**5-inch freestyle quadcopter frame**

**Who and why**
- Pilots who fly acrobatics, crash often and build their own craft. They buy a bare frame kit from a dealer and add motors, electronics, cameras and battery.
- Dealers want few kinds of spare part. One spare arm should suit any corner.

**Volume, cost and supply**
- 800 kits a year.
- Cost ex works at most €40, for a shop price near €95. A spare arm sells for about €8.
- We are a small firm with printing, turning, sheet-metal work, moulding, milling, die cutting and routing in house or nearby. Suppliers cover metals, composite sheet, plastics, foam, rubber and fasteners.

**Must fit**
- Propellers 127 mm; motors 28 mm across, M3 on 16 to 19 mm circles
- Electronics stack: M3 on 30.5 or 20 mm squares, up to 18 mm tall with its spacers and nuts
- Video board: 30 x 30 x 10 mm, M2 on 20 to 25.5 mm squares
- Flight camera 22 mm wide, M2 side screws, at least 50° of tilt adjustment
- Battery strap 20 mm wide

**Targets**
- Frame at most 170 g, and 250 x 200 x 50 mm without propellers, for a backpack case
- At least 10 mm between propeller discs, and 5 mm from disc to body
- Propellers outside the middle 75° of the flight camera's view, seen from above
- A broken arm changed in the field with ordinary hex keys, with the electronics left in place

**Loads**
- 18 N thrust per motor; flying mass 0.75 kg
- Payload 0.42 kg: a 260 g battery and a 160 g action camera
- Crash: 100 N on one motor mount; the battery pulling on its strap at 50 g

**Environment**
- Outdoors, 0 to 40 °C, wet grass, dust and grit

**Design reasoning**

**Where the propellers go**

The propellers set the plan. A square layout with a 235 mm motor diagonal has its motors 166 mm apart both ways. From a camera axis 65 mm ahead of centre, its discs leave only 59° of clear view. I pull the motors apart sideways and together lengthwise, to 185 by 145 mm. The diagonal stays the same and the clear view becomes 84°. The discs then clear each other by 145 - 127 = 18 mm. The body has to stay slim, and its tail comes closest, 9 mm from a disc.

**An arm that leaves without the electronics**

A one-piece base plate with arms would be simplest, but one broken arm would scrap it and strip the whole craft. So I use four separate arms, clamped between a bottom and a middle plate. Long screws through arms and stack would save parts, but changing an arm would then take the stack apart. Each arm therefore gets two M3 screws of its own from below, 16.5 mm apart, and the 30.5 mm stack has separate screws.

Each arm's axis runs from a corner of the 20 mm stack pattern to its motor. The inner arm screw thus sits on that pattern, and a longer one could carry a 20 mm stack. But each arm change would then undo a corner of that stack, so an adapter plate carries it on the 30.5 mm pattern. Four M3 x 12 screws with nuts hold this plate, in place of the longer stack screws, which move into it.

Thrust bends the arm at its outer screw with 18 N x 87 mm = 1.57 N m. The two screws take this as a couple of 1,570 / 16.5 = 95 N. The 100 N knock makes that 527 N, and 627 N at the outer screw, where the knock itself adds to it. At 1 N m an M3 screw clamps with roughly 1 / (0.2 x 0.003) = 1,700 N, so the joint stays shut when freshly tightened. The clamping left after creep in arm and laminate is still to be measured.

The nuts lie under and close beside the electronics, where no finger reaches, so they mustn't fall or turn. The outer nut is a foot on a standoff. The inner one is a small bar that also holds the stack or adapter screw beside it, whose countersunk head lies in the underside of the middle plate. With the arm screw out, that screw still holds the bar. Foot and bar each have a 4.6 mm pilot in a 4.7 mm hole, which keeps the thread in line.

The arm is symmetrical about its axis, with a mitre on each side of its root, so one shape fits all corners. Left and right roots butt on the centre line with 0.05 mm of play.

**Arms and plates at this price**

Carbon-epoxy sheet is the obvious material, stiffer and stronger than what I choose. Eight plates and four thick arms of it would weigh heavily on a €40 kit, so the cost aim decides against it. The plates are phenolic laminate, 4 mm thick for the adapter plate and 2 mm for the others. It also doesn't conduct beside bare boards.

The arm needs more strength. At the outer hole its 6 mm section, with rounded edges, has a modulus of about 46 mm³. Thrust gives 1,570 / 46 = 34 MPa, and the knock 8,700 / 46 = 189 MPa. Phenolic would break there. Glass-filled PPS bends to about 280 MPa with the fibres lengthwise, so the arms are moulded in PPS-GF40 and gated at the root. At 5 mm thick the knock would give about 270 MPa, which leaves no margin. Filled nylon is tougher but swells in wet grass, and the root has to keep its thickness. With 3,200 arms a year plus spares from one cavity shape, a mould makes sense.

Six millimetres solid is thick for a moulding and asks for slow cooling. The root's thickness, mitres, holes, motor slots and shaft bowl are milled afterwards in one set-up. The root is held to 6 mm within 0.02, because the front middle standoffs have a fixed 8 mm step that spans arm and middle plate.

At 800 kits a year I rout the plates and pay for no blanking tools. A router leaves round inside corners, so tab slots have round ends that hold the tab's corners, and tabs have reliefs at their roots.

**Height, camera and rear bay**

Above the middle plate come a 3.3 mm nut bar and an 18 mm stack. A 20 mm stack also has the adapter plate under it, whose 4 mm let the heads of the stack screws lie clear of the inner arm screws' ends. Rear standoffs of 24 mm would leave 16.7 mm over that plate, 1.3 mm too little. At 28 mm they leave 20.7 mm, with room for the strap, and 24.7 mm over the bars. The inner arm screws stand 1.7 mm above the bars, and the adapter's screws 2.8 mm above its face, so the lowest board needs spacers. The front standoffs start one arm and one plate lower, so they are 36 mm. All eight are 7075 aluminium, milled from bar and tapped M3, with 6 mm of screw engaged. Plastic posts would be cheaper, but their threads wear with repeated repairs.

Two upright plates 22 mm apart hold the camera. Tabs locate them in bottom and top plates, and they are cross-lapped with the middle plate and a small shelf that lies against the front middle standoffs. Curved slots give 65° of tilt. A spine stands on the centre line of the rear bay and braces it lengthwise. The video board passes through a 33 by 12.5 mm window in it.

The battery lies on 3 mm foam, which lifts it clear of the screw heads. Its strap passes under a web of the top plate 13.6 mm wide. At 50 g the battery pulls 0.26 x 9.81 x 50 = 128 N, so I take 130 N. With the web's ends held, 130 x 40 / 8 = 650 N mm on 9.1 mm³ gives 72 MPa. The ends aren't perfectly held, and free ends would double it to 143 MPa, so this needs a pull test. The action camera goes ahead of the battery on the buyer's own mount.

Cone washers spread the arm screws' load on the laminate, and the frame stands on those screws' heads. An aluminium bumper covers the edge of the nose. Motor wires run along the arms under tape, and two slots in the tail take cable ties. All screws are bought M3 and get medium threadlocker.

**Building and repairing it**

1. Nut bars, the adapter plate with its four stack screws, and rear standoffs go on the middle plate. For a 30.5 mm stack the adapter plate is left out, and the stack screws go into the nut bars.
2. The camera plates and shelf slide on as a cage, and the front middle standoffs drop through the shelf's notches.
3. Spine, top plate, front standoffs, bottom plate and bumper follow.
4. The arms slide in one at a time. The lower screws of the front middle standoffs come last, so that the bottom plate can give a little. The pad is stuck on at the end.

To change an arm, its two screws are drawn with a 2.5 mm key and it slides out. If a new front arm is tight, the lower screw of the nearby front middle standoff is slackened with a 2 mm key. A screw on the 30.5 mm pattern is reached through the bottom plate and a hole in the arm, and drops out once that arm is off.

**Check against the brief**

- **Size:** met, 220 x 174 x 47 mm with the pad.
- **Mass:** by estimate about 167 g with the adapter plate and 157 g without it, under 170; to be weighed, as 3 g is a narrow margin.
- **Propeller gaps:** met, 18 mm between discs and 9 mm to the tail.
- **Clear view:** met, 84° from the tilt axis.
- **Motor, stack and strap fits:** met, except for tall 30.5 mm stacks. The stack screws supplied are M3 x 20. In the adapter plate they end 18.1 mm above its face, enough for a 20 mm stack of full height, as its 18 mm include the 2.4 mm nuts it stands on. In the nut bars they reach only 14.8 mm; a 30.5 mm stack 18 mm tall needs M3 x 25, which ends 4.9 mm below the top plate. Four of these must be added to the kit.
- **Video board:** met for the stated size on 8 mm spacers, as 30 x 10 mm passes the 33 x 12.5 mm window. Taller digital units won't pass the spine.
- **Camera:** the gap fits and the slots give 65°. Whether each camera body clears the plates at both ends is to be tested.
- **Arm change:** met with either stack. Under a 20 mm stack the inner arm screws end 0.4 mm below the heads of the stack screws, and come out without touching them.
- **One spare arm:** met.
- **Thrust:** 34 MPa in the arm, an eighth of its bending strength; fatigue at the outer hole is still to be worked out. The arm bends 18 x 87³ / (3 x 14,000 x 197) = 1.4 mm, more than carbon would, so vibration at the gyroscope is to be tested.
- **Payload:** at full thrust it presses with 72 x 0.42 / 0.75 = 40 N, far below the strap's pull. To be tested with that pull.
- **Knock and strap pull:** neither is shown; to be tested. The knock's 189 MPa leaves out the peak at the outer hole, where a factor of about 2 would pass 280 MPa, so the arm needs a larger section there. The plates round the arm screws have yet to be calculated. Phenolic laminate breaks at roughly 100 to 135 MPa, between the web's values for held and free ends, so the web must be thicker or wider.
- **Wet and grit:** PPS and anodised aluminium suit it, and 40 °C is well below PPS's glass transition near 90 °C. The laminate's cut edges can take up water and the steel screws can rust; to be tested.
- **Cost:** not costed, so neither the €40 kit nor the €8 spare arm is shown; both need quotes that include the mould. Phenolic sheet, one arm shape and routing without blanking tools serve it; the milled standoffs and the adapter plate work against it.

design.py (build123d, millimetres) builds the pieces and their assembly, and ends with product, the parts list, where each made piece names the folder of its shop programs. Its other words: bodies: what moves as one, the first standing still; joins: how the copies of a body hold; joints: a tree, each at 0 in the pose drawn; order: each copy with the way it comes from, and how far; show: about six seconds of the product at work; carries: the load of its use; yearly: how many are made in a year; spec: the ratings, loads, sizes and flows of such a product; tools: tool points with their payload.

FILE: design.py
"""5-inch freestyle quadcopter frame, as the kit is sold: without motors, boards, camera or battery. +y is forward."""
from math import asin, atan2, cos, degrees, hypot, radians, sin, sqrt, tan

from build123d import *


# Stock and fits
PLATE_T, ARM_T, PAD_T = 2, 6, 3
M3, M3_PITCH = 3, 0.5
M3_CORE, M3_MOUTH = M3 - M3_PITCH, 3.6  # tap drill, and the lead-in of a tapped hole
DRILL_POINT = 118
M3_CLEAR, M2_CLEAR = 3.2, 2.1
SLOT_W = PLATE_T + 0.1  # takes a plate's tab or edge; the sheet is within 0.05 of its size
TAB_PLAY = 0.05  # between a tab's corners and each round end of its slot
TAB_H = PLATE_T - 0.1  # tabs end just under the far face
RELIEF_R, RELIEF_INSET = 0.9, 0.5  # clears the cutter's radius out of a corner

# Bought screws
CAP_D, CAP_H, CAP_KEY = 5.5, 3, 2.5  # ISO 4762 M3
BUTTON_D, BUTTON_H, BUTTON_KEY = 5.7, 1.65, 2  # ISO 7380 M3
SUNK_D, SUNK_KEY = 6.72, 2  # ISO 10642 M3, the stack and adapter screws' heads
ARM_SCREW_L, STACK_SCREW_L, ADAPTER_SCREW_L = 16, 20, 12  # a tall 30.5 mm stack takes M3 x 25, which still clears the top plate
POST_SCREW_L, BUMPER_SCREW_L = 8, 10

# The stack or adapter screws' heads lie sunk in the middle plate, clear of the arms; the wide hole leaves a third of the sheet
SINK_D, SINK_HOLE = 7, 4.4
SINK_UNDER = (SINK_D - SUNK_D) / 2
KEY_HOLE = 4.5  # in the arm: a key reaches the stack or adapter screw while the arm is in
HEAD_HOLE = 7  # in the bottom plate: the stack or adapter screw comes out once its own arm is out

# Each arm screw's nut has a pilot, which stands in the middle plate and keeps the thread in line
PILOT_D, PILOT_H, PILOT_CHAMFER = 4.6, 1.6, 0.3
PILOT_HOLE = PILOT_D + 0.1

# Cone washer
WASHER_D, WASHER_TIP_D, WASHER_H, WASHER_RIM = 8.6, 7.4, 3, 0.8
WASHER_BORE, WASHER_FLOOR = 5.8, 1

# Levels: the frame stands on the heads of its arm screws
REAR_POST_H = 28  # leaves room for an 18 mm stack and the strap above the adapter plate
Z_BOTTOM = CAP_H + WASHER_FLOOR
Z_ARM = Z_BOTTOM + PLATE_T
Z_MIDDLE = Z_ARM + ARM_T
Z_DECK = Z_MIDDLE + PLATE_T
Z_TOP = Z_DECK + REAR_POST_H
Z_PAD = Z_TOP + PLATE_T
Z_SHELF = 30
FRONT_POST_H = Z_TOP - Z_ARM

# Arm layout: each arm's axis runs from a corner of the small stack pattern to its motor
MOTOR_SPAN, MOTOR_BASE = 185, 145
SMALL_STACK, STACK = 20, 30.5  # the standard 20 x 20 and 30.5 x 30.5 board patterns
CLAMP_PITCH = 16.5
INNER_SCREW = Vector(SMALL_STACK / 2, SMALL_STACK / 2)
STACK_SCREW = Vector(STACK / 2, STACK / 2)
MOTOR = Vector(MOTOR_SPAN / 2, MOTOR_BASE / 2)
ARM_WAY = (MOTOR - INNER_SCREW).normalized()
ARM_ANGLE = degrees(atan2(ARM_WAY.Y, ARM_WAY.X))
ARM_L = (MOTOR - INNER_SCREW).length
OUTER_SCREW = INNER_SCREW + ARM_WAY * CLAMP_PITCH

# Arm, along x from its inner screw
ARM_W, ARM_EDGE_R, ARM_DRAFT = 12, 1.4, 2
SEAM_H, SEAM_PROUD = 0.4, 0.15  # the mould's parting line, all round the edge
HORN_X, HORN_Y, HORN_R = 6.6, 7.2, 2.5  # the four corners of the motor pad
PAD_WAIST, PAD_WAIST_R = 8.4, 12
NECK_X, NECK_R = 25, 42  # where the shank begins to flare, from the motor
TIP_L, TIP_R = 20.8, 4.5
MOTOR_SLOT_FROM, MOTOR_SLOT_TO = 7.5, 9.5  # radii: drawn out to take the standard M3 motor patterns of 16 to 19
BOWL_D, BOWL_DEPTH, BOWL_R = 8, 3, 2  # clears the motor's shaft and clip
# The root is mitred to both sides, so that one arm fits every corner and butts its neighbour on the centre line
ROOT_PLAY, ROOT_NOSE, ROOT_R = 0.05, 1, 2
ROOT_STOCK = 0.5  # moulded onto the mitres, and cut off in the same set-up as the holes
ROOT_HOLE = 3.15
ROOT_LIMIT = 0.02  # every root is faced to ARM_T within this, so that arms of any lot fit
KEY_X = (STACK_SCREW - INNER_SCREW).dot(ARM_WAY)

# Standoffs
POST_W, MIDDLE_POST_W = 5.7, 6.2
THREAD_DEPTH, CORE_DEPTH = 7.5, 9
FOOT_REACH, FOOT_END, FOOT_H, FOOT_R = 10.4, 3, 4, 1  # reach: from the post's screw to the arm screw
RAISED_FOOT = ARM_T + PLATE_T  # of the front middle standoffs, cut in the same set-up as their lower end
FRONT_FOOT_ANGLE, REAR_FOOT_ANGLE = 131.5, ARM_ANGLE + 90
FRONT_POST = Vector(13.5, 75.7)
FRONT_MIDDLE_POST = OUTER_SCREW + Vector(FOOT_REACH, 0).rotate(Axis.Z, FRONT_FOOT_ANGLE)
REAR_MIDDLE_POST = Vector(OUTER_SCREW.X, -OUTER_SCREW.Y) + Vector(FOOT_REACH, 0).rotate(Axis.Z, -REAR_FOOT_ANGLE)
REAR_POST = Vector(16, -79.3)
POSTS = [FRONT_POST, FRONT_MIDDLE_POST, REAR_MIDDLE_POST, REAR_POST]
POCKET_W, POCKET_L, POCKET_DEPTH, POCKET_R = 3.2, 17.5, 0.5, 1.4  # in the back of the rear standoffs
NOTCH_PLAY = 0.5  # where the middle plate passes the front middle standoffs
SHELF_PLAY = 0.03  # the shelf's notches lie against them

# Nut bar
NUT_PITCH = (STACK_SCREW - INNER_SCREW).length
NUT_W, NUT_H, NUT_R = 5.7, 3.3, 2.2

# Adapter plate: carries a 20 x 20 stack on the 30.5 x 30.5 pattern, and is left out for a 30.5 x 30.5 stack
Z_ADAPTER = Z_DECK + NUT_H
ADAPTER_T, ADAPTER_STEP = 4, 2  # the stack screws' heads lie a step up, clear of the arm screws' ends
ADAPTER_BORE, ADAPTER_WINDOW_R = 7.5, 8.5
HEX_NUT_W, HEX_NUT_H = 5.5, 2.4  # ISO 4032 M3

# Camera plates, shelf and spine
CAMERA_GAP = 22  # the standard 22 mm mini camera; a 19 mm micro camera goes in with its own 22 mm adapter
CAMERA_X = (CAMERA_GAP + PLATE_T) / 2
CAMERA_FRONT = 71.7
CAMERA_REAR, CAMERA_CORNER = 30.2, 1.5
CAMERA_TABS, CAMERA_TAB_L = (36, 67), 6
PIVOT_Y, PIVOT_Z = 65, 26  # the camera's M2 side screws, which clamp its tilt
TILT_R, TILT_FROM, TILT_SWEEP = 3, 85, 65
TONGUE_Y = 42  # front edge of middle plate and shelf
WING_TIP_Y, WING_TIP_R, TONGUE_R = 41, 0.4, 0.5
LAP_Y = 36  # the camera plates are cross-lapped with both, and the slits meet here
# With the top plate and a front standoff off, the camera plates lift out of the bottom plate and one draws forward
CAMERA_LIFT = TAB_H + 0.2
SHELF_REAR, SHELF_HOLE_D, SHELF_HOLE_Y = 22.5, 13.5, 31.5
SHELF_SLIT = PLATE_T + 0.05  # a push fit on the sheet
SPINE_REAR, SPINE_RAKE = -80, 3
SPINE_FRONT = -27
SPINE_TAB_L = 5
SPINE_TOP_TABS = (-71.8, -56)  # the front one lies under the pad
SPINE_BOTTOM_TABS = (-77, -42.5)

# Slots for ties and for the video board
TIE_X, TIE_Y, TIE_L, TIE_W = 5.6, -77, 5, 2.2
VIDEO_Y, VIDEO_SMALL, VIDEO_LARGE = -47, 20, 25.5  # the standard M2 patterns
# A video board up to 31 square and 11 high stands on 8 mm spacers and passes through this window in the spine
VIDEO_BAY_L, VIDEO_BAY_H, VIDEO_BAY_R, VIDEO_SILL = 33, 12.5, 1, 7

# Bumper
BUMPER_LIP, BUMPER_LOBE_R, BUMPER_RIM_END = 2, 3.6, 78
BUMPER_PLAY = 0.1  # round the plate's nose; the screw holes let the bumper shift 0.2 more
BUMPER_H = BUMPER_LIP + PLATE_T
RECESS_L, RECESS_W, RECESS_Y, RECESS_DEPTH, RECESS_R = 11, 2.4, 79.3, 0.6, 0.9

# Outlines are circles (x, y, r) joined by tangents, anticlockwise; a negative r is a hollow. Halves are the right ones.
LOBE_R, CLAMP_LOBE_R = 4, 6  # round the standoff screws and the outer arm screws
TOP_SIDE, DECK_SIDE, FLOOR_SIDE = 15.9, 18.7, 15.5  # half widths of top plate, rear floor and camera floor
PAD_NOTCH_R = 3.4  # round the screw heads
RULE_R = 0.5  # the points of the pad's windows


def lobe(centre, r=LOBE_R):
    return (centre.X, centre.Y, r)


def waist(x, y, r):
    """A hollow in the right edge, deepest at x, y."""
    return (x + r, y, -r)


def front_bay(y, r):
    return (0, y + r, -r)


def rear_bay(y, r):
    return (0, y - r, -r)


def mitre(y):
    """How far along the arm its root ends, at y beside its axis."""
    return (ROOT_PLAY / 2 - INNER_SCREW.X + abs(y) * ARM_WAY.Y) / ARM_WAY.X


def root_corner(y):
    """A corner of the root as it is moulded."""
    return (mitre(y) + (ROOT_R - ROOT_STOCK) / ARM_WAY.X, y, ROOT_R)


FRONT_CLAMP = lobe(OUTER_SCREW, CLAMP_LOBE_R)
REAR_CLAMP = (OUTER_SCREW.X, -OUTER_SCREW.Y, CLAMP_LOBE_R)


def wing(slit):
    """The pointed wing outside a camera plate, the slit that takes the plate, and the corner of the tongue inside it."""
    return [(15.3, 32.6, 1), (CAMERA_X + slit / 2 + WING_TIP_R, WING_TIP_Y, WING_TIP_R), (CAMERA_X, LAP_Y, -slit / 2),
            (CAMERA_X - slit / 2 - TONGUE_R, TONGUE_Y - TONGUE_R, TONGUE_R)]


TOP_HALF = [rear_bay(-79.9, 32), lobe(REAR_POST), waist(TOP_SIDE, -58, 48), waist(TOP_SIDE, -39, 9), lobe(REAR_MIDDLE_POST),
            waist(18.2, 0, 130), lobe(FRONT_MIDDLE_POST), waist(TOP_SIDE, 44, 26), waist(TOP_SIDE, 60, 60), lobe(FRONT_POST),
            front_bay(64.2, 7.5)]
STRAP_WINDOW_INNER = [(8.8, 14.2, 2), (8.8, -14.2, 2)]  # the same in top plate and pad
TOP_DIAMOND = [(0, 22, 1), (8.1, 28.4, 1), (0, 42.3, 1)]
TOP_WINDOWS = [[(8, 45.8, 2), (8.1, 56.6, 1.9), (5.1, 49.3, 1.2)],
               [(12.7, -19.2, 1), waist(12.8, 0, 170), (12.7, 19.2, 1), *STRAP_WINDOW_INNER],
               [(3.9, -47.5, 1), (9, -31.8, 1), (3.9, -27.5, 1)],
               [(10.9, -74.2, 1.2), (11.1, -54.2, 1), (6.1, -67, 1)]]

MIDDLE_HALF = [(0, -5.6, 80), (REAR_POST.X, REAR_POST.Y - 0.5, 4.3), waist(DECK_SIDE, -70, 20), waist(DECK_SIDE, -42, 22),
               REAR_CLAMP, waist(22.3, 0, 22), FRONT_CLAMP, lobe(FRONT_MIDDLE_POST, -1.5), *wing(SLOT_W)]
MIDDLE_WINDOWS = [[(17, -5.3, 1), (17, 5.3, 1), (9.8, 0, 1.5)],
                  [(4.3, -30.3, 1), (10.3, -24.2, 1.2), (4.3, -19.3, 1)],
                  [(15.1, -55, 1), (15.1, -39, 1), (7.3, VIDEO_Y, 1)],
                  [(6.6, -77, 3.3), (11.8, -68, 3), (4.3, -58, 1)]]

BOTTOM_HALF = [rear_bay(-17.5, 22),
               REAR_CLAMP, waist(21.8, 0, 19), FRONT_CLAMP, waist(FLOOR_SIDE, 43, 18), waist(FLOOR_SIDE, 61, 45),
               lobe(FRONT_POST), front_bay(76.7, 22)]
BOTTOM_TRIANGLE = [(0, 56.3, 1.5), (6.5, 70.1, 1.2)]
BOTTOM_WINDOWS = [[(7.8, 44.8, 1.8), (7.8, 51.6, 1.8), (4.1, 46.7, 1)]]

SHELF_HALF = [(14, SHELF_REAR + 1, 1), *wing(SHELF_SLIT)]

ADAPTER_HALF = [rear_bay(-12.5, 12), (STACK_SCREW.X, -STACK_SCREW.Y, LOBE_R), waist(12.5, 0, 12), lobe(STACK_SCREW),
                front_bay(12.5, 12)]

BUMPER_HALF = [rear_bay(74, 20),
               lobe(FRONT_POST, BUMPER_LOBE_R), (12.6, 78.3, 4.6), front_bay(81.3, 35)]

PAD_HALF = [(0, -63.3, 5), (14.2, -32.9, 1.5), lobe(REAR_MIDDLE_POST, -PAD_NOTCH_R), (19, -23, 1), waist(18.1, 0, 130),
            (18.7, 23.4, 1), lobe(FRONT_MIDDLE_POST, -PAD_NOTCH_R), (9.7, 25.3, 3.4), front_bay(20.6, 0.8)]
PAD_WINDOWS = [[(13.4, -20.4, RULE_R), waist(13, 0, 200), (13.4, 20.4, RULE_R), *STRAP_WINDOW_INNER],
               [(3.3, -52, RULE_R), (9.5, -31.5, RULE_R), (3.3, -25.6, RULE_R)]]

ARM_HALF = [root_corner(ARM_W / 2 - ROOT_R), (ARM_L - NECK_X, ARM_W / 2 + NECK_R, -NECK_R), (ARM_L - HORN_X, HORN_Y, HORN_R),
            (ARM_L, PAD_WAIST + PAD_WAIST_R, -PAD_WAIST_R), (ARM_L + HORN_X, HORN_Y, HORN_R)]
ARM_OUTLINE = [root_corner(0)] + [(x, -y, r) for x, y, r in ARM_HALF] + [(ARM_L + TIP_L - TIP_R, 0, TIP_R)] + ARM_HALF[::-1]
ROOT_CUT = [(mitre(y), y) for y in (-ARM_W, -ROOT_NOSE / 2, ROOT_NOSE / 2, ARM_W)]

ON_FLOOR = (Align.CENTER, Align.CENTER, Align.MIN)
HANGING = (Align.CENTER, Align.CENTER, Align.MAX)
FROM_BELOW = Rot(180, 0, 0)
SIDES = (1, -1)
CORNERS = [(1, 1), (-1, 1), (-1, -1), (1, -1)]  # front right, front left, rear left, rear right


def outline(circles):
    """The sketch inside a string that is drawn tight along the circles."""
    spans = []
    for (x0, y0, r0), (x1, y1, r1) in zip(circles, circles[1:] + circles[:1]):
        heading = atan2(y1 - y0, x1 - x0) + asin((r0 - r1) / hypot(x1 - x0, y1 - y0))
        outward = Vector(sin(heading), -cos(heading))
        spans.append((Vector(x0, y0) + outward * r0, Vector(x1, y1) + outward * r1))
    with BuildSketch() as sketch:
        with BuildLine():
            for (start, end), (onward, _) in zip(spans, spans[1:] + spans[:1]):
                Line(start, end)
                TangentArc(end, onward, tangent=end - start)
        make_face()
    return sketch.sketch


def whole(half):
    """A right half and its mirror image."""
    return half + [(-x, y, r) for x, y, r in half[::-1] if x]


def window_pairs(windows):
    """Right-hand windows and their mirror images."""
    with BuildSketch() as sketch:
        for window in windows:
            add(outline(window))
        mirror(about=Plane.YZ)
    return sketch.sketch


def pairs(*points):
    return [(side * p.X, p.Y) for p in points for side in SIDES]


def fours(*points):
    return [(sx * p.X, sy * p.Y) for p in points for sx, sy in CORNERS]


def tab_slots(places, tab_length):
    """Lengthwise slots. A tab's corners stand in the round ends, which hold it fore and aft."""
    into_end = sqrt(SLOT_W ** 2 - PLATE_T ** 2) / 2
    with BuildSketch() as sketch:
        with Locations(*places):
            SlotCenterToCenter(tab_length + 2 * (TAB_PLAY - into_end), SLOT_W, rotation=90)
    return sketch.sketch


def camera_slots():
    return tab_slots([(side * CAMERA_X, y) for side in SIDES for y in CAMERA_TABS], CAMERA_TAB_L)


def post_notches():
    """Room for the front middle standoffs, open to the outside."""
    with BuildSketch() as sketch:
        with Locations(Location(FRONT_MIDDLE_POST, FRONT_FOOT_ANGLE) * Pos(0, -POST_W / 2)):
            RectangleRounded(MIDDLE_POST_W + 2 * NOTCH_PLAY, 2 * (POST_W + NOTCH_PLAY), RELIEF_R)
        mirror(about=Plane.YZ)
    return sketch.sketch


def shelf_notches():
    """Vees that bear on two faces of each front middle standoff, with a relief for its corner."""
    corner = Location(FRONT_MIDDLE_POST, FRONT_FOOT_ANGLE) * Pos(MIDDLE_POST_W / 2 + SHELF_PLAY, POST_W / 2 + SHELF_PLAY)
    with BuildSketch() as sketch:
        with Locations(corner):
            Rectangle(2 * MIDDLE_POST_W, 2 * POST_W, align=(Align.MAX, Align.MAX))
            with Locations((-RELIEF_INSET, -RELIEF_INSET)):
                Circle(RELIEF_R)
        mirror(about=Plane.YZ)
    return sketch.sketch


def tabbed(corners, tabs, tab_length):
    """An upright plate's sketch with tabs at (y, z) on its edges, and a relief at each side of their roots."""
    with BuildSketch() as sketch:
        Polygon(*corners, align=None)
        with Locations(*tabs):
            Rectangle(tab_length, 2 * TAB_H)
            with GridLocations(tab_length + 2 * RELIEF_R, 0, 2, 1):
                Circle(RELIEF_R, mode=Mode.SUBTRACT)
    return sketch.sketch


def make_arm_blank():
    """The arm as it leaves the mould, parted at half its thickness."""
    with BuildPart() as blank:
        extrude(outline([(x, y, r - SEAM_PROUD) for x, y, r in ARM_OUTLINE]), amount=ARM_T / 2, taper=ARM_DRAFT)
        fillet(blank.edges().group_by(Axis.Z)[-1], ARM_EDGE_R)
        extrude(outline(ARM_OUTLINE), amount=SEAM_H / 2)
        mirror(about=Plane.XY)
    return blank.part


def motor_slots():
    with BuildSketch() as slots:
        with Locations((ARM_L, 0)):
            with PolarLocations((MOTOR_SLOT_FROM + MOTOR_SLOT_TO) / 2, 4, start_angle=45):
                SlotCenterToCenter(MOTOR_SLOT_TO - MOTOR_SLOT_FROM, M3_CLEAR)
    return slots.sketch


def make_arm():
    with BuildPart() as arm:
        add(make_arm_blank())
        with Locations((ARM_L, 0, ARM_T / 2)):
            Cylinder(BOWL_D / 2, BOWL_DEPTH, align=HANGING, mode=Mode.SUBTRACT)
        fillet(arm.edges(Select.LAST).filter_by(GeomType.CIRCLE).sort_by(Axis.Z)[0], BOWL_R)
        extrude(motor_slots(), amount=ARM_T, both=True, mode=Mode.SUBTRACT)
        with BuildSketch():
            Polygon(*ROOT_CUT, (-2 * ARM_W, ARM_W), (-2 * ARM_W, -ARM_W), align=None)
        extrude(amount=ARM_T, both=True, mode=Mode.SUBTRACT)
        with Locations((0, 0, ARM_T / 2), (CLAMP_PITCH, 0, ARM_T / 2)):
            Hole(ROOT_HOLE / 2)
        with Locations((KEY_X, 0, ARM_T / 2)):
            Hole(KEY_HOLE / 2)
    return arm.part


def make_bottom_plate():
    with BuildPart() as plate:
        with BuildSketch():
            add(outline(whole(BOTTOM_HALF)))
            add(outline(whole(BOTTOM_TRIANGLE)), mode=Mode.SUBTRACT)
            add(window_pairs(BOTTOM_WINDOWS), mode=Mode.SUBTRACT)
            add(camera_slots(), mode=Mode.SUBTRACT)
        extrude(amount=PLATE_T)
        with Locations(*fours(INNER_SCREW, OUTER_SCREW), *pairs(FRONT_POST, FRONT_MIDDLE_POST)):
            Hole(M3_CLEAR / 2)
        with Locations(*fours(STACK_SCREW)):
            Hole(HEAD_HOLE / 2)
    return plate.part


def make_middle_plate():
    with BuildPart() as plate:
        with BuildSketch():
            add(outline(whole(MIDDLE_HALF)))
            add(post_notches(), mode=Mode.SUBTRACT)
            add(window_pairs(MIDDLE_WINDOWS), mode=Mode.SUBTRACT)
            add(tab_slots([(0, y) for y in SPINE_BOTTOM_TABS], SPINE_TAB_L), mode=Mode.SUBTRACT)
            small, large = (hypot(side, side) / 2 for side in (VIDEO_SMALL, VIDEO_LARGE))
            with Locations((0, VIDEO_Y)):
                with PolarLocations((small + large) / 2, 4, start_angle=45):
                    SlotCenterToCenter(large - small, M2_CLEAR, mode=Mode.SUBTRACT)
        extrude(amount=PLATE_T)
        with Locations(*fours(INNER_SCREW, OUTER_SCREW)):
            Hole(PILOT_HOLE / 2)
        with Locations(*pairs(REAR_MIDDLE_POST, REAR_POST)):
            Hole(M3_CLEAR / 2)
        with Locations(*[Pos(x, y) * FROM_BELOW for x, y in fours(STACK_SCREW)]):
            CounterSinkHole(SINK_HOLE / 2, SINK_D / 2, PLATE_T, counter_sink_angle=90)
    return plate.part


def make_top_plate():
    with BuildPart() as plate:
        with BuildSketch():
            add(outline(whole(TOP_HALF)))
            add(outline(whole(TOP_DIAMOND)), mode=Mode.SUBTRACT)
            add(window_pairs(TOP_WINDOWS), mode=Mode.SUBTRACT)
            add(camera_slots(), mode=Mode.SUBTRACT)
            add(tab_slots([(0, y) for y in SPINE_TOP_TABS], SPINE_TAB_L), mode=Mode.SUBTRACT)
            with Locations(*pairs(Vector(TIE_X, TIE_Y))):
                SlotOverall(TIE_L, TIE_W, mode=Mode.SUBTRACT)
        extrude(amount=PLATE_T)
        with Locations(*pairs(*POSTS)):
            Hole(M3_CLEAR / 2)
    return plate.part


def make_camera_plate():
    """Drawn flat: x is the frame's y, and y its height."""
    corners = [(CAMERA_REAR, Z_ARM), (CAMERA_FRONT - CAMERA_CORNER, Z_ARM), (CAMERA_FRONT, Z_ARM + CAMERA_CORNER),
               (CAMERA_FRONT, Z_TOP - CAMERA_CORNER), (CAMERA_FRONT - CAMERA_CORNER, Z_TOP), (CAMERA_REAR, Z_TOP)]
    with BuildPart() as plate:
        with BuildSketch():
            add(tabbed(corners, [(y, z) for y in CAMERA_TABS for z in (Z_ARM, Z_TOP)], CAMERA_TAB_L))
            with Locations((CAMERA_REAR, Z_SHELF + PLATE_T / 2)):
                SlotCenterToCenter(2 * (LAP_Y - CAMERA_REAR), SHELF_SLIT, mode=Mode.SUBTRACT)
            with Locations((CAMERA_REAR, Z_MIDDLE - CAMERA_LIFT)):
                RectangleRounded(2 * (LAP_Y + RELIEF_R - CAMERA_REAR), CAMERA_LIFT + SLOT_W, RELIEF_R, align=(Align.CENTER, Align.MIN),
                                 mode=Mode.SUBTRACT)
            for start in (TILT_FROM, TILT_FROM + 180):
                with BuildLine(mode=Mode.PRIVATE) as path:
                    CenterArc((PIVOT_Y, PIVOT_Z), TILT_R, start, TILT_SWEEP)
                SlotArc(path.edge(), M2_CLEAR, mode=Mode.SUBTRACT)
        extrude(amount=PLATE_T)
        with Locations((PIVOT_Y, PIVOT_Z)):
            Hole(M2_CLEAR / 2)
    return plate.part


def make_shelf():
    with BuildPart() as shelf:
        with BuildSketch():
            add(outline(whole(SHELF_HALF)))
            add(shelf_notches(), mode=Mode.SUBTRACT)
            with Locations((0, SHELF_HOLE_Y)):
                Circle(SHELF_HOLE_D / 2, mode=Mode.SUBTRACT)
        extrude(amount=PLATE_T)
    return shelf.part


def make_spine():
    """Drawn flat: x is the frame's y, and y its height."""
    corners = [(SPINE_REAR, Z_DECK), (SPINE_FRONT, Z_DECK), (SPINE_FRONT, Z_TOP), (SPINE_REAR + SPINE_RAKE, Z_TOP)]
    tabs = [(y, Z_DECK) for y in SPINE_BOTTOM_TABS] + [(y, Z_TOP) for y in SPINE_TOP_TABS]
    with BuildPart() as spine:
        with BuildSketch():
            add(tabbed(corners, tabs, SPINE_TAB_L))
            with Locations((VIDEO_Y, Z_DECK + VIDEO_SILL)):
                RectangleRounded(VIDEO_BAY_L, VIDEO_BAY_H, VIDEO_BAY_R, align=(Align.CENTER, Align.MIN), mode=Mode.SUBTRACT)
        extrude(amount=PLATE_T)
    return spine.part


def blind_thread():
    """A tapped M3 hole down from z = 0, with its lead-in and the drill's point."""
    point = M3_CORE / 2 / tan(radians(DRILL_POINT / 2))
    with BuildPart() as hole:
        with BuildSketch(Plane.XZ):
            Polygon((0, 0), (0, -CORE_DEPTH - point), (M3_CORE / 2, -CORE_DEPTH), (M3_CORE / 2, -THREAD_DEPTH),
                    (M3 / 2, -THREAD_DEPTH), (M3 / 2, (M3 - M3_MOUTH) / 2), (M3_MOUTH / 2, 0), align=None)
        revolve(axis=Axis.Z)
    return hole.part


def pilot():
    """A nut's pilot, down from z = 0."""
    with BuildPart() as boss:
        Cylinder(PILOT_D / 2, PILOT_H, align=HANGING)
        chamfer(boss.edges().sort_by(Axis.Z)[0], PILOT_CHAMFER)
    return boss.part


def post(width, height, foot_at=None):
    """A flat-sided standoff with M3 in both ends. A foot reaches along -x over an arm, and is its outer screw's nut."""
    with BuildPart() as part:
        with BuildSketch(Plane.XZ) as side:
            Rectangle(width, height, align=(Align.CENTER, Align.MIN))
            if foot_at is not None:
                with Locations((0, foot_at)):
                    Rectangle(FOOT_REACH + FOOT_END, FOOT_H, align=(Align.MAX, Align.MIN))
                fillet(side.vertices().sort_by_distance((-width / 2, foot_at + FOOT_H))[0], FOOT_R)
        extrude(amount=POST_W / 2, both=True)
        with Locations(Pos(0, 0, height), FROM_BELOW):
            add(blind_thread(), mode=Mode.SUBTRACT)
        if foot_at is not None:
            with Locations((-FOOT_REACH, 0, foot_at)):
                add(pilot())
            with Locations(Pos(-FOOT_REACH, 0, foot_at - PILOT_H) * FROM_BELOW):
                CounterSinkHole(M3 / 2, M3_MOUTH / 2, PILOT_H + FOOT_H, counter_sink_angle=90)
    return part.part


def make_front_standoff():
    return post(POST_W, FRONT_POST_H)


def make_front_middle_standoff():
    return post(MIDDLE_POST_W, FRONT_POST_H, foot_at=RAISED_FOOT)


def make_rear_middle_standoff():
    return post(MIDDLE_POST_W, REAR_POST_H, foot_at=0)


def make_rear_standoff():
    with BuildPart() as standoff:
        add(post(POST_W, REAR_POST_H))
        with BuildSketch(Plane.XZ.offset(POST_W / 2)):
            with Locations((0, REAR_POST_H / 2)):
                RectangleRounded(POCKET_W, POCKET_L, POCKET_R)
        extrude(amount=-POCKET_DEPTH, mode=Mode.SUBTRACT)
    return standoff.part


def make_nut_bar():
    """The nut of an inner arm screw, at -x, and of a stack or adapter screw, which keeps it in place while the arm is out."""
    with BuildPart() as bar:
        with BuildSketch():
            RectangleRounded(NUT_PITCH + NUT_W, NUT_W, NUT_R)
        extrude(amount=NUT_H)
        with Locations((-NUT_PITCH / 2, 0)):
            add(pilot())
        with Locations(Pos(-NUT_PITCH / 2, 0, -PILOT_H) * FROM_BELOW, Pos(NUT_PITCH / 2, 0) * FROM_BELOW):
            CounterSinkHole(M3 / 2, M3_MOUTH / 2, PILOT_H + NUT_H, counter_sink_angle=90)
    return bar.part


def make_adapter_plate():
    """z = 0 bears on the nut bars. The arm screws' ends stand in the bores, below the stack screws' heads."""
    with BuildPart() as plate:
        with BuildSketch():
            add(outline(whole(ADAPTER_HALF)))
            Circle(ADAPTER_WINDOW_R, mode=Mode.SUBTRACT)
        extrude(amount=ADAPTER_T)
        with Locations(*fours(STACK_SCREW)):
            Hole(M3_CLEAR / 2)
        with Locations(*fours(INNER_SCREW)):
            Cylinder(ADAPTER_BORE / 2, ADAPTER_STEP, align=ON_FLOOR, mode=Mode.SUBTRACT)
        with Locations(*[Pos(x, y, ADAPTER_STEP) * FROM_BELOW for x, y in fours(INNER_SCREW)]):
            CounterSinkHole(SINK_HOLE / 2, SINK_D / 2, ADAPTER_T - ADAPTER_STEP, counter_sink_angle=90)
    return plate.part


def make_hex_nut():
    with BuildPart() as nut:
        with BuildSketch():
            RegularPolygon(HEX_NUT_W / 2, 6, major_radius=False)
            Circle(M3 / 2, mode=Mode.SUBTRACT)
        extrude(amount=HEX_NUT_H)
    return nut.part


def bumper_seat():
    """The step in which the bottom plate's nose lies."""
    with BuildSketch() as seat:
        add(outline(whole([(x, y, r + BUMPER_PLAY) for x, y, r in BOTTOM_HALF])))
        with Locations(*pairs(Vector(FRONT_POST.X + LOBE_R, BUMPER_RIM_END))):
            Rectangle(2 * LOBE_R, 3 * LOBE_R, align=(Align.CENTER, Align.MAX))
    return seat.sketch


def make_bumper():
    with BuildPart() as bumper:
        extrude(outline(whole(BUMPER_HALF)), amount=BUMPER_H)
        with BuildSketch(Plane.XY.offset(BUMPER_H)):
            add(bumper_seat())
        extrude(amount=-PLATE_T, mode=Mode.SUBTRACT)
        with BuildSketch(Plane.XY.offset(BUMPER_H)):
            with Locations((0, RECESS_Y)):
                RectangleRounded(RECESS_L, RECESS_W, RECESS_R)
        extrude(amount=-RECESS_DEPTH, mode=Mode.SUBTRACT)
        with Locations(*pairs(FRONT_POST)):
            Hole(M3_CLEAR / 2)
    return bumper.part


def make_cone_washer():
    """z = 0 bears on the plate; the screw's head lies in the cup."""
    with BuildPart() as washer:
        with BuildSketch(Plane.XZ):
            Polygon((M3_CLEAR / 2, 0), (WASHER_D / 2, 0), (WASHER_D / 2, WASHER_RIM), (WASHER_TIP_D / 2, WASHER_H),
                    (WASHER_BORE / 2, WASHER_H), (WASHER_BORE / 2, WASHER_FLOOR), (M3_CLEAR / 2, WASHER_FLOOR), align=None)
        revolve(axis=Axis.Z)
    return washer.part


def make_battery_pad():
    with BuildPart() as pad:
        with BuildSketch():
            add(outline(whole(PAD_HALF)))
            add(window_pairs(PAD_WINDOWS), mode=Mode.SUBTRACT)
        extrude(amount=PAD_T)
    return pad.part


def make_cap_screw(length):
    with BuildPart() as screw:
        Cylinder(CAP_D / 2, CAP_H, align=ON_FLOOR)
        Cylinder(M3 / 2, length, align=HANGING)
        chamfer([screw.edges().sort_by(Axis.Z)[end] for end in (0, -1)], M3_PITCH / 2)
        with BuildSketch(Plane.XY.offset(CAP_H)):
            RegularPolygon(CAP_KEY / 2, 6, major_radius=False)
        extrude(amount=-CAP_H / 2, mode=Mode.SUBTRACT)
    return screw.part


def make_button_screw(length):
    rim, crown, dome, tip = 0.25, 1.3, 3, M3_PITCH / 2
    with BuildPart() as screw:
        with BuildSketch(Plane.XZ):
            with BuildLine():
                Polyline((crown, BUTTON_H), (0, BUTTON_H), (0, -length), (M3 / 2 - tip, -length), (M3 / 2, tip - length),
                         (M3 / 2, 0), (BUTTON_D / 2, 0), (BUTTON_D / 2, rim))
                RadiusArc((BUTTON_D / 2, rim), (crown, BUTTON_H), -dome)
            make_face()
        revolve(axis=Axis.Z)
        with BuildSketch(Plane.XY.offset(BUTTON_H)):
            RegularPolygon(BUTTON_KEY / 2, 6, major_radius=False)
        extrude(amount=-BUTTON_KEY / 2, mode=Mode.SUBTRACT)
    return screw.part


def make_countersunk_screw(length):
    head, tip = (SUNK_D - M3) / 2, M3_PITCH / 2
    with BuildPart() as screw:
        with BuildSketch(Plane.XZ):
            Polygon((0, 0), (0, -length), (M3 / 2 - tip, -length), (M3 / 2, tip - length), (M3 / 2, -head), (SUNK_D / 2, 0), align=None)
        revolve(axis=Axis.Z)
        with BuildSketch():
            RegularPolygon(SUNK_KEY / 2, 6, major_radius=False)
        extrude(amount=-2 * head / 3, mode=Mode.SUBTRACT)
    return screw.part


def at(point, z, angle=0, sx=1, sy=1):
    """A place on the right, with its heading, or its mirror image in another corner."""
    heading = degrees(atan2(sy * sin(radians(angle)), sx * cos(radians(angle))))
    return Location((sx * point.X, sy * point.Y, z), (0, 0, heading))


def upright(x):
    """Stands a plate that is drawn flat lengthwise, with its middle at x."""
    return Location(Plane.YZ.offset(x - PLATE_T / 2))


if __name__ == "__main__":
    arm, camera_plate, nut_bar, cone_washer = make_arm(), make_camera_plate(), make_nut_bar(), make_cone_washer()
    front_standoff, rear_standoff = make_front_standoff(), make_rear_standoff()
    front_middle_standoff, rear_middle_standoff = make_front_middle_standoff(), make_rear_middle_standoff()
    arm_screw, stack_screw = make_cap_screw(ARM_SCREW_L), make_countersunk_screw(STACK_SCREW_L)
    adapter_screw, stack_nut = make_countersunk_screw(ADAPTER_SCREW_L), make_hex_nut()
    post_screw, bumper_screw = make_button_screw(POST_SCREW_L), make_button_screw(BUMPER_SCREW_L)
    clamp_points = fours(OUTER_SCREW, INNER_SCREW)
    assembly = Compound(children=[
        Location((0, 0, Z_MIDDLE)) * make_middle_plate(),  # Middle plate-1
        Location((0, 0, Z_BOTTOM)) * make_bottom_plate(),  # Bottom plate-1
        Location((0, 0, Z_TOP)) * make_top_plate(),  # Top plate-1
        *[at(INNER_SCREW, Z_ARM + ARM_T / 2, ARM_ANGLE, sx, sy) * arm for sx, sy in CORNERS],  # Arm
        *[upright(side * CAMERA_X) * camera_plate for side in SIDES],  # Camera plate
        Location((0, 0, Z_SHELF)) * make_shelf(),  # Shelf-1
        upright(0) * make_spine(),  # Spine-1
        *[Location((x, y, Z_ARM)) * front_standoff for x, y in pairs(FRONT_POST)],  # Front standoff
        *[at(FRONT_MIDDLE_POST, Z_ARM, FRONT_FOOT_ANGLE, side) * front_middle_standoff for side in SIDES],  # Front middle standoff
        *[at(REAR_MIDDLE_POST, Z_DECK, -REAR_FOOT_ANGLE, side) * rear_middle_standoff for side in SIDES],  # Rear middle standoff
        *[Location((x, y, Z_DECK)) * rear_standoff for x, y in pairs(REAR_POST)],  # Rear standoff
        *[at((INNER_SCREW + STACK_SCREW) / 2, Z_DECK, 45, sx, sy) * nut_bar for sx, sy in CORNERS],  # Nut bar
        Location((0, 0, Z_ADAPTER)) * make_adapter_plate(),  # Adapter plate-1
        *[Location((x, y, Z_ADAPTER + ADAPTER_T)) * stack_nut for x, y in fours(INNER_SCREW, STACK_SCREW)],  # Stack nut
        Location((0, 0, Z_BOTTOM - BUMPER_LIP)) * make_bumper(),  # Bumper-1
        Location((0, 0, Z_PAD)) * make_battery_pad(),  # Battery pad-1
        *[Location((x, y, Z_BOTTOM)) * FROM_BELOW * cone_washer for x, y in clamp_points],  # Cone washer
        *[Location((x, y, Z_BOTTOM - WASHER_FLOOR)) * FROM_BELOW * arm_screw for x, y in clamp_points],  # Arm screw
        *[Location((x, y, Z_ADAPTER + ADAPTER_STEP + SINK_UNDER)) * FROM_BELOW * stack_screw for x, y in fours(INNER_SCREW)],  # Stack screw
        *[Location((x, y, Z_MIDDLE + SINK_UNDER)) * FROM_BELOW * adapter_screw for x, y in fours(STACK_SCREW)],  # Adapter screw
        *[Location((x, y, Z_PAD)) * post_screw for x, y in pairs(*POSTS)],  # Standoff screw
        *[Location((x, y, Z_MIDDLE)) * FROM_BELOW * post_screw for x, y in pairs(REAR_MIDDLE_POST, REAR_POST)],  # Standoff screw
        *[Location((x, y, Z_BOTTOM)) * FROM_BELOW * post_screw for x, y in pairs(FRONT_MIDDLE_POST)],  # Standoff screw
        *[Location((x, y, Z_BOTTOM - BUMPER_LIP)) * FROM_BELOW * bumper_screw for x, y in pairs(FRONT_POST)],  # Bumper screw
    ])


def copies(name, *numbers):
    return [f"{name}-{n}" for n in numbers]


def put(names, way, travel):
    return {"put": names, "from": list(way), "travel": travel}


def made(folder, material, finish):
    return {"folder": folder, "material": material, "finish": finish}


ABOVE, BELOW, AHEAD = (0, 0, 1), (0, 0, -1), (0, 1, 0)
SHEET = "phenolic laminate"
MOULDING = "PPS-GF40"
ALLOY = "aluminium 7075-T6"
CARBON, ANODISED = "#252527 plastic", "black anodised"
GUNMETAL = "#58585b paint"  # the aluminium screws are anodised grey

THRUST = 18  # newtons, of one motor
KNOCK = 100  # newtons on one motor pad, in a crash
STRAP_PULL = 130  # newtons, of a 260 g battery at 50 g; the strap passes under the top plate's middle web
PAYLOAD_KG, FLYING_KG = 0.42, 0.75  # battery and action camera, and the whole craft

# The frame has no driven axis. What moves is the exchange of an arm: its two screws are drawn, it slides out, and the stack stays.
# Screws and arms come right out; their ranges end once they are clear
SCREW_DRAWN = 360 * (ARM_SCREW_L - WASHER_FLOOR - PLATE_T + M3_PITCH) / M3_PITCH
ARM_TRAVEL = 40
bodies, joints, fit_arms = {"frame": ["Middle plate-1"]}, [], []
for n, (corner, (sx, sy)) in enumerate(zip(("front right", "front left", "rear left", "rear right"), CORNERS), 1):
    screws = {f"{corner} outer screw": (n, OUTER_SCREW), f"{corner} inner screw": (n + len(CORNERS), INNER_SCREW)}
    for name, (k, point) in screws.items():
        bodies[name] = [f"Arm screw-{k}", f"Cone washer-{k}"]  # the washer lies loose under the head and needn't turn with it
        joints.append({"name": name, "type": "screw", "on": "frame", "moves": name, "at": [sx * point.X, sy * point.Y, Z_BOTTOM],
                       "axis": list(BELOW), "pitch": M3_PITCH, "range": [0, SCREW_DRAWN], "comes_out": True, "lifted": True})
    name = f"{corner} arm"
    bodies[name] = [f"Arm-{n}"]
    joints.append({"name": name, "type": "slide", "on": "frame", "moves": name, "at": [sx * OUTER_SCREW.X, sy * OUTER_SCREW.Y, Z_ARM + ARM_T / 2],
                   "axis": [sx * ARM_WAY.X, sy * ARM_WAY.Y, 0], "range": [0, ARM_TRAVEL], "after": dict.fromkeys(screws, SCREW_DRAWN),
                   "comes_out": True, "lifted": True, "holds_by": [f"Arm screw-{n}", f"Arm-{n}"]})
    fit_arms.append(put(bodies[name], joints[-1]["axis"], ARM_TRAVEL))
    for screw, (k, _) in screws.items():  # each screw carries its washer in
        fit_arms += [{"group": screw, "steps": [{"put": copies("Arm screw", k)}, put(copies("Cone washer", k), ABOVE, 20)]}, put([f"@{screw}"], BELOW, 25)]

# The body is screwed up first, with each nut on its pilot. Then one arm at a time slides in and is screwed down.
order = [{"put": ["Middle plate-1"]}]
for n in range(1, len(CORNERS) + 1):
    order += [put(copies("Nut bar", n), ABOVE, 30), put(copies("Adapter screw", n), BELOW, 25)]
# The stack screws are nutted to the adapter plate before it goes on, while a key still reaches their heads
order += [{"group": "adapter", "steps": [{"put": ["Adapter plate-1"]}, put(copies("Stack nut", *range(1, 5)), ABOVE, 25),
                                         put(copies("Stack screw", *range(1, 5)), BELOW, 25)]},
          put(["@adapter"], ABOVE, 30), put(copies("Stack nut", *range(5, 9)), ABOVE, 25)]
for n, standoff in enumerate(copies("Rear middle standoff", 1, 2) + copies("Rear standoff", 1, 2), 9):
    order += [put([standoff], ABOVE, 30), put(copies("Standoff screw", n), BELOW, 20)]
order += [{"group": "camera cage", "steps": [{"put": ["Shelf-1"]}, put(copies("Camera plate", 1, 2), AHEAD, 20)]},
          put(["@camera cage"], AHEAD, 25), put(copies("Front middle standoff", 1, 2), ABOVE, 40),
          put(["Spine-1"], ABOVE, 30), put(["Top plate-1"], ABOVE, 20), put(copies("Standoff screw", *range(3, 9)), ABOVE, 20)]
for n in (1, 2):
    order += [put(copies("Front standoff", n), AHEAD, 20), put(copies("Standoff screw", n), ABOVE, 20)]
order += [put(["Bottom plate-1"], BELOW, 20), put(["Bumper-1"], BELOW, 15), put(copies("Bumper screw", 1, 2), BELOW, 20), *fit_arms,
          put(copies("Standoff screw", 13, 14), BELOW, 20),  # last, so that the bottom plate gives while the arms slide in
          put(["Battery pad-1"], ABOVE, 15)]


def move_all(kind, to):
    return {"move": {joint["name"]: to for joint in joints if joint["type"] == kind}, "seconds": 1.5}


product = {
    "name": "5-inch freestyle quadcopter frame",
    "yearly": 800,
    "pieces": {
        "Arm": made("arm", MOULDING, "#343436 plastic"),
        "Bottom plate": made("bottom_plate", SHEET, CARBON),
        "Middle plate": made("middle_plate", SHEET, CARBON),
        "Top plate": made("top_plate", SHEET, CARBON),
        "Camera plate": made("camera_plate", SHEET, CARBON),
        "Shelf": made("shelf", SHEET, CARBON),
        "Spine": made("spine", SHEET, CARBON),
        "Adapter plate": made("adapter_plate", SHEET, CARBON),
        "Front standoff": made("front_standoff", ALLOY, ANODISED),
        "Front middle standoff": made("front_middle_standoff", ALLOY, ANODISED),
        "Rear middle standoff": made("rear_middle_standoff", ALLOY, ANODISED),
        "Rear standoff": made("rear_standoff", ALLOY, ANODISED),
        "Nut bar": made("nut_bar", ALLOY, ANODISED),
        "Bumper": made("bumper", ALLOY, ANODISED),
        "Cone washer": made("cone_washer", ALLOY, ANODISED),
        "Battery pad": made("battery_pad", "foam", "#555557 rubber"),
        "Arm screw": {"bought": f"ISO4762 M3x{ARM_SCREW_L}", "finish": "steel"},
        "Stack screw": {"bought": f"ISO10642 M3x{STACK_SCREW_L}", "finish": "steel"},
        "Adapter screw": {"bought": f"ISO10642 M3x{ADAPTER_SCREW_L}", "finish": "steel"},
        "Stack nut": {"bought": "ISO4032 M3", "finish": "steel"},
        "Standoff screw": {"bought": f"ISO7380 M3x{POST_SCREW_L}", "material": ALLOY, "finish": GUNMETAL},
        "Bumper screw": {"bought": f"ISO7380 M3x{BUMPER_SCREW_L}", "material": ALLOY, "finish": GUNMETAL},
    },
    "bodies": bodies,
    # Every screw goes in with medium threadlocker, which no join names: arm screws at 1 N m, the others at 0.4
    "joins": [["Battery pad-1", "Top plate-1", "glue"]],  # the pad's own adhesive back
    "joints": joints,
    "order": order,
    "show": [move_all("screw", SCREW_DRAWN), move_all("slide", ARM_TRAVEL), move_all("slide", 0), move_all("screw", 0)],
    "tools": [{"on": "Battery pad-1", "at": [0, 0, Z_PAD + PAD_T], "payload_kg": PAYLOAD_KG}],
    "carries": [{"on": ["Battery pad-1"], "newtons": round(len(CORNERS) * THRUST * PAYLOAD_KG / FLYING_KG)}],  # the payload at full thrust
    "spec": {
        "grams": 167,
        "size": [220, 175, None],
        # A 20 x 20 stack stands on the adapter plate.
        "mates": [["Arm-1", "PCD 16"], ["Arm-1", "PCD 19"], ["Middle plate-1", f"holes {STACK}"], ["Adapter plate-1", f"holes {SMALL_STACK}"]],
        "loads": [*({"on": f"Arm-{n}", "newtons": THRUST, "way": list(ABOVE), "at": [x, y, Z_MIDDLE]} for n, (x, y) in enumerate(fours(MOTOR), 1)),
                  {"on": "Arm-1", "newtons": KNOCK, "way": list(ABOVE), "at": [MOTOR.X, MOTOR.Y, Z_ARM]},
                  {"on": "Top plate-1", "newtons": STRAP_PULL, "way": list(ABOVE), "at": [0, 0, Z_TOP]}],
    },
}
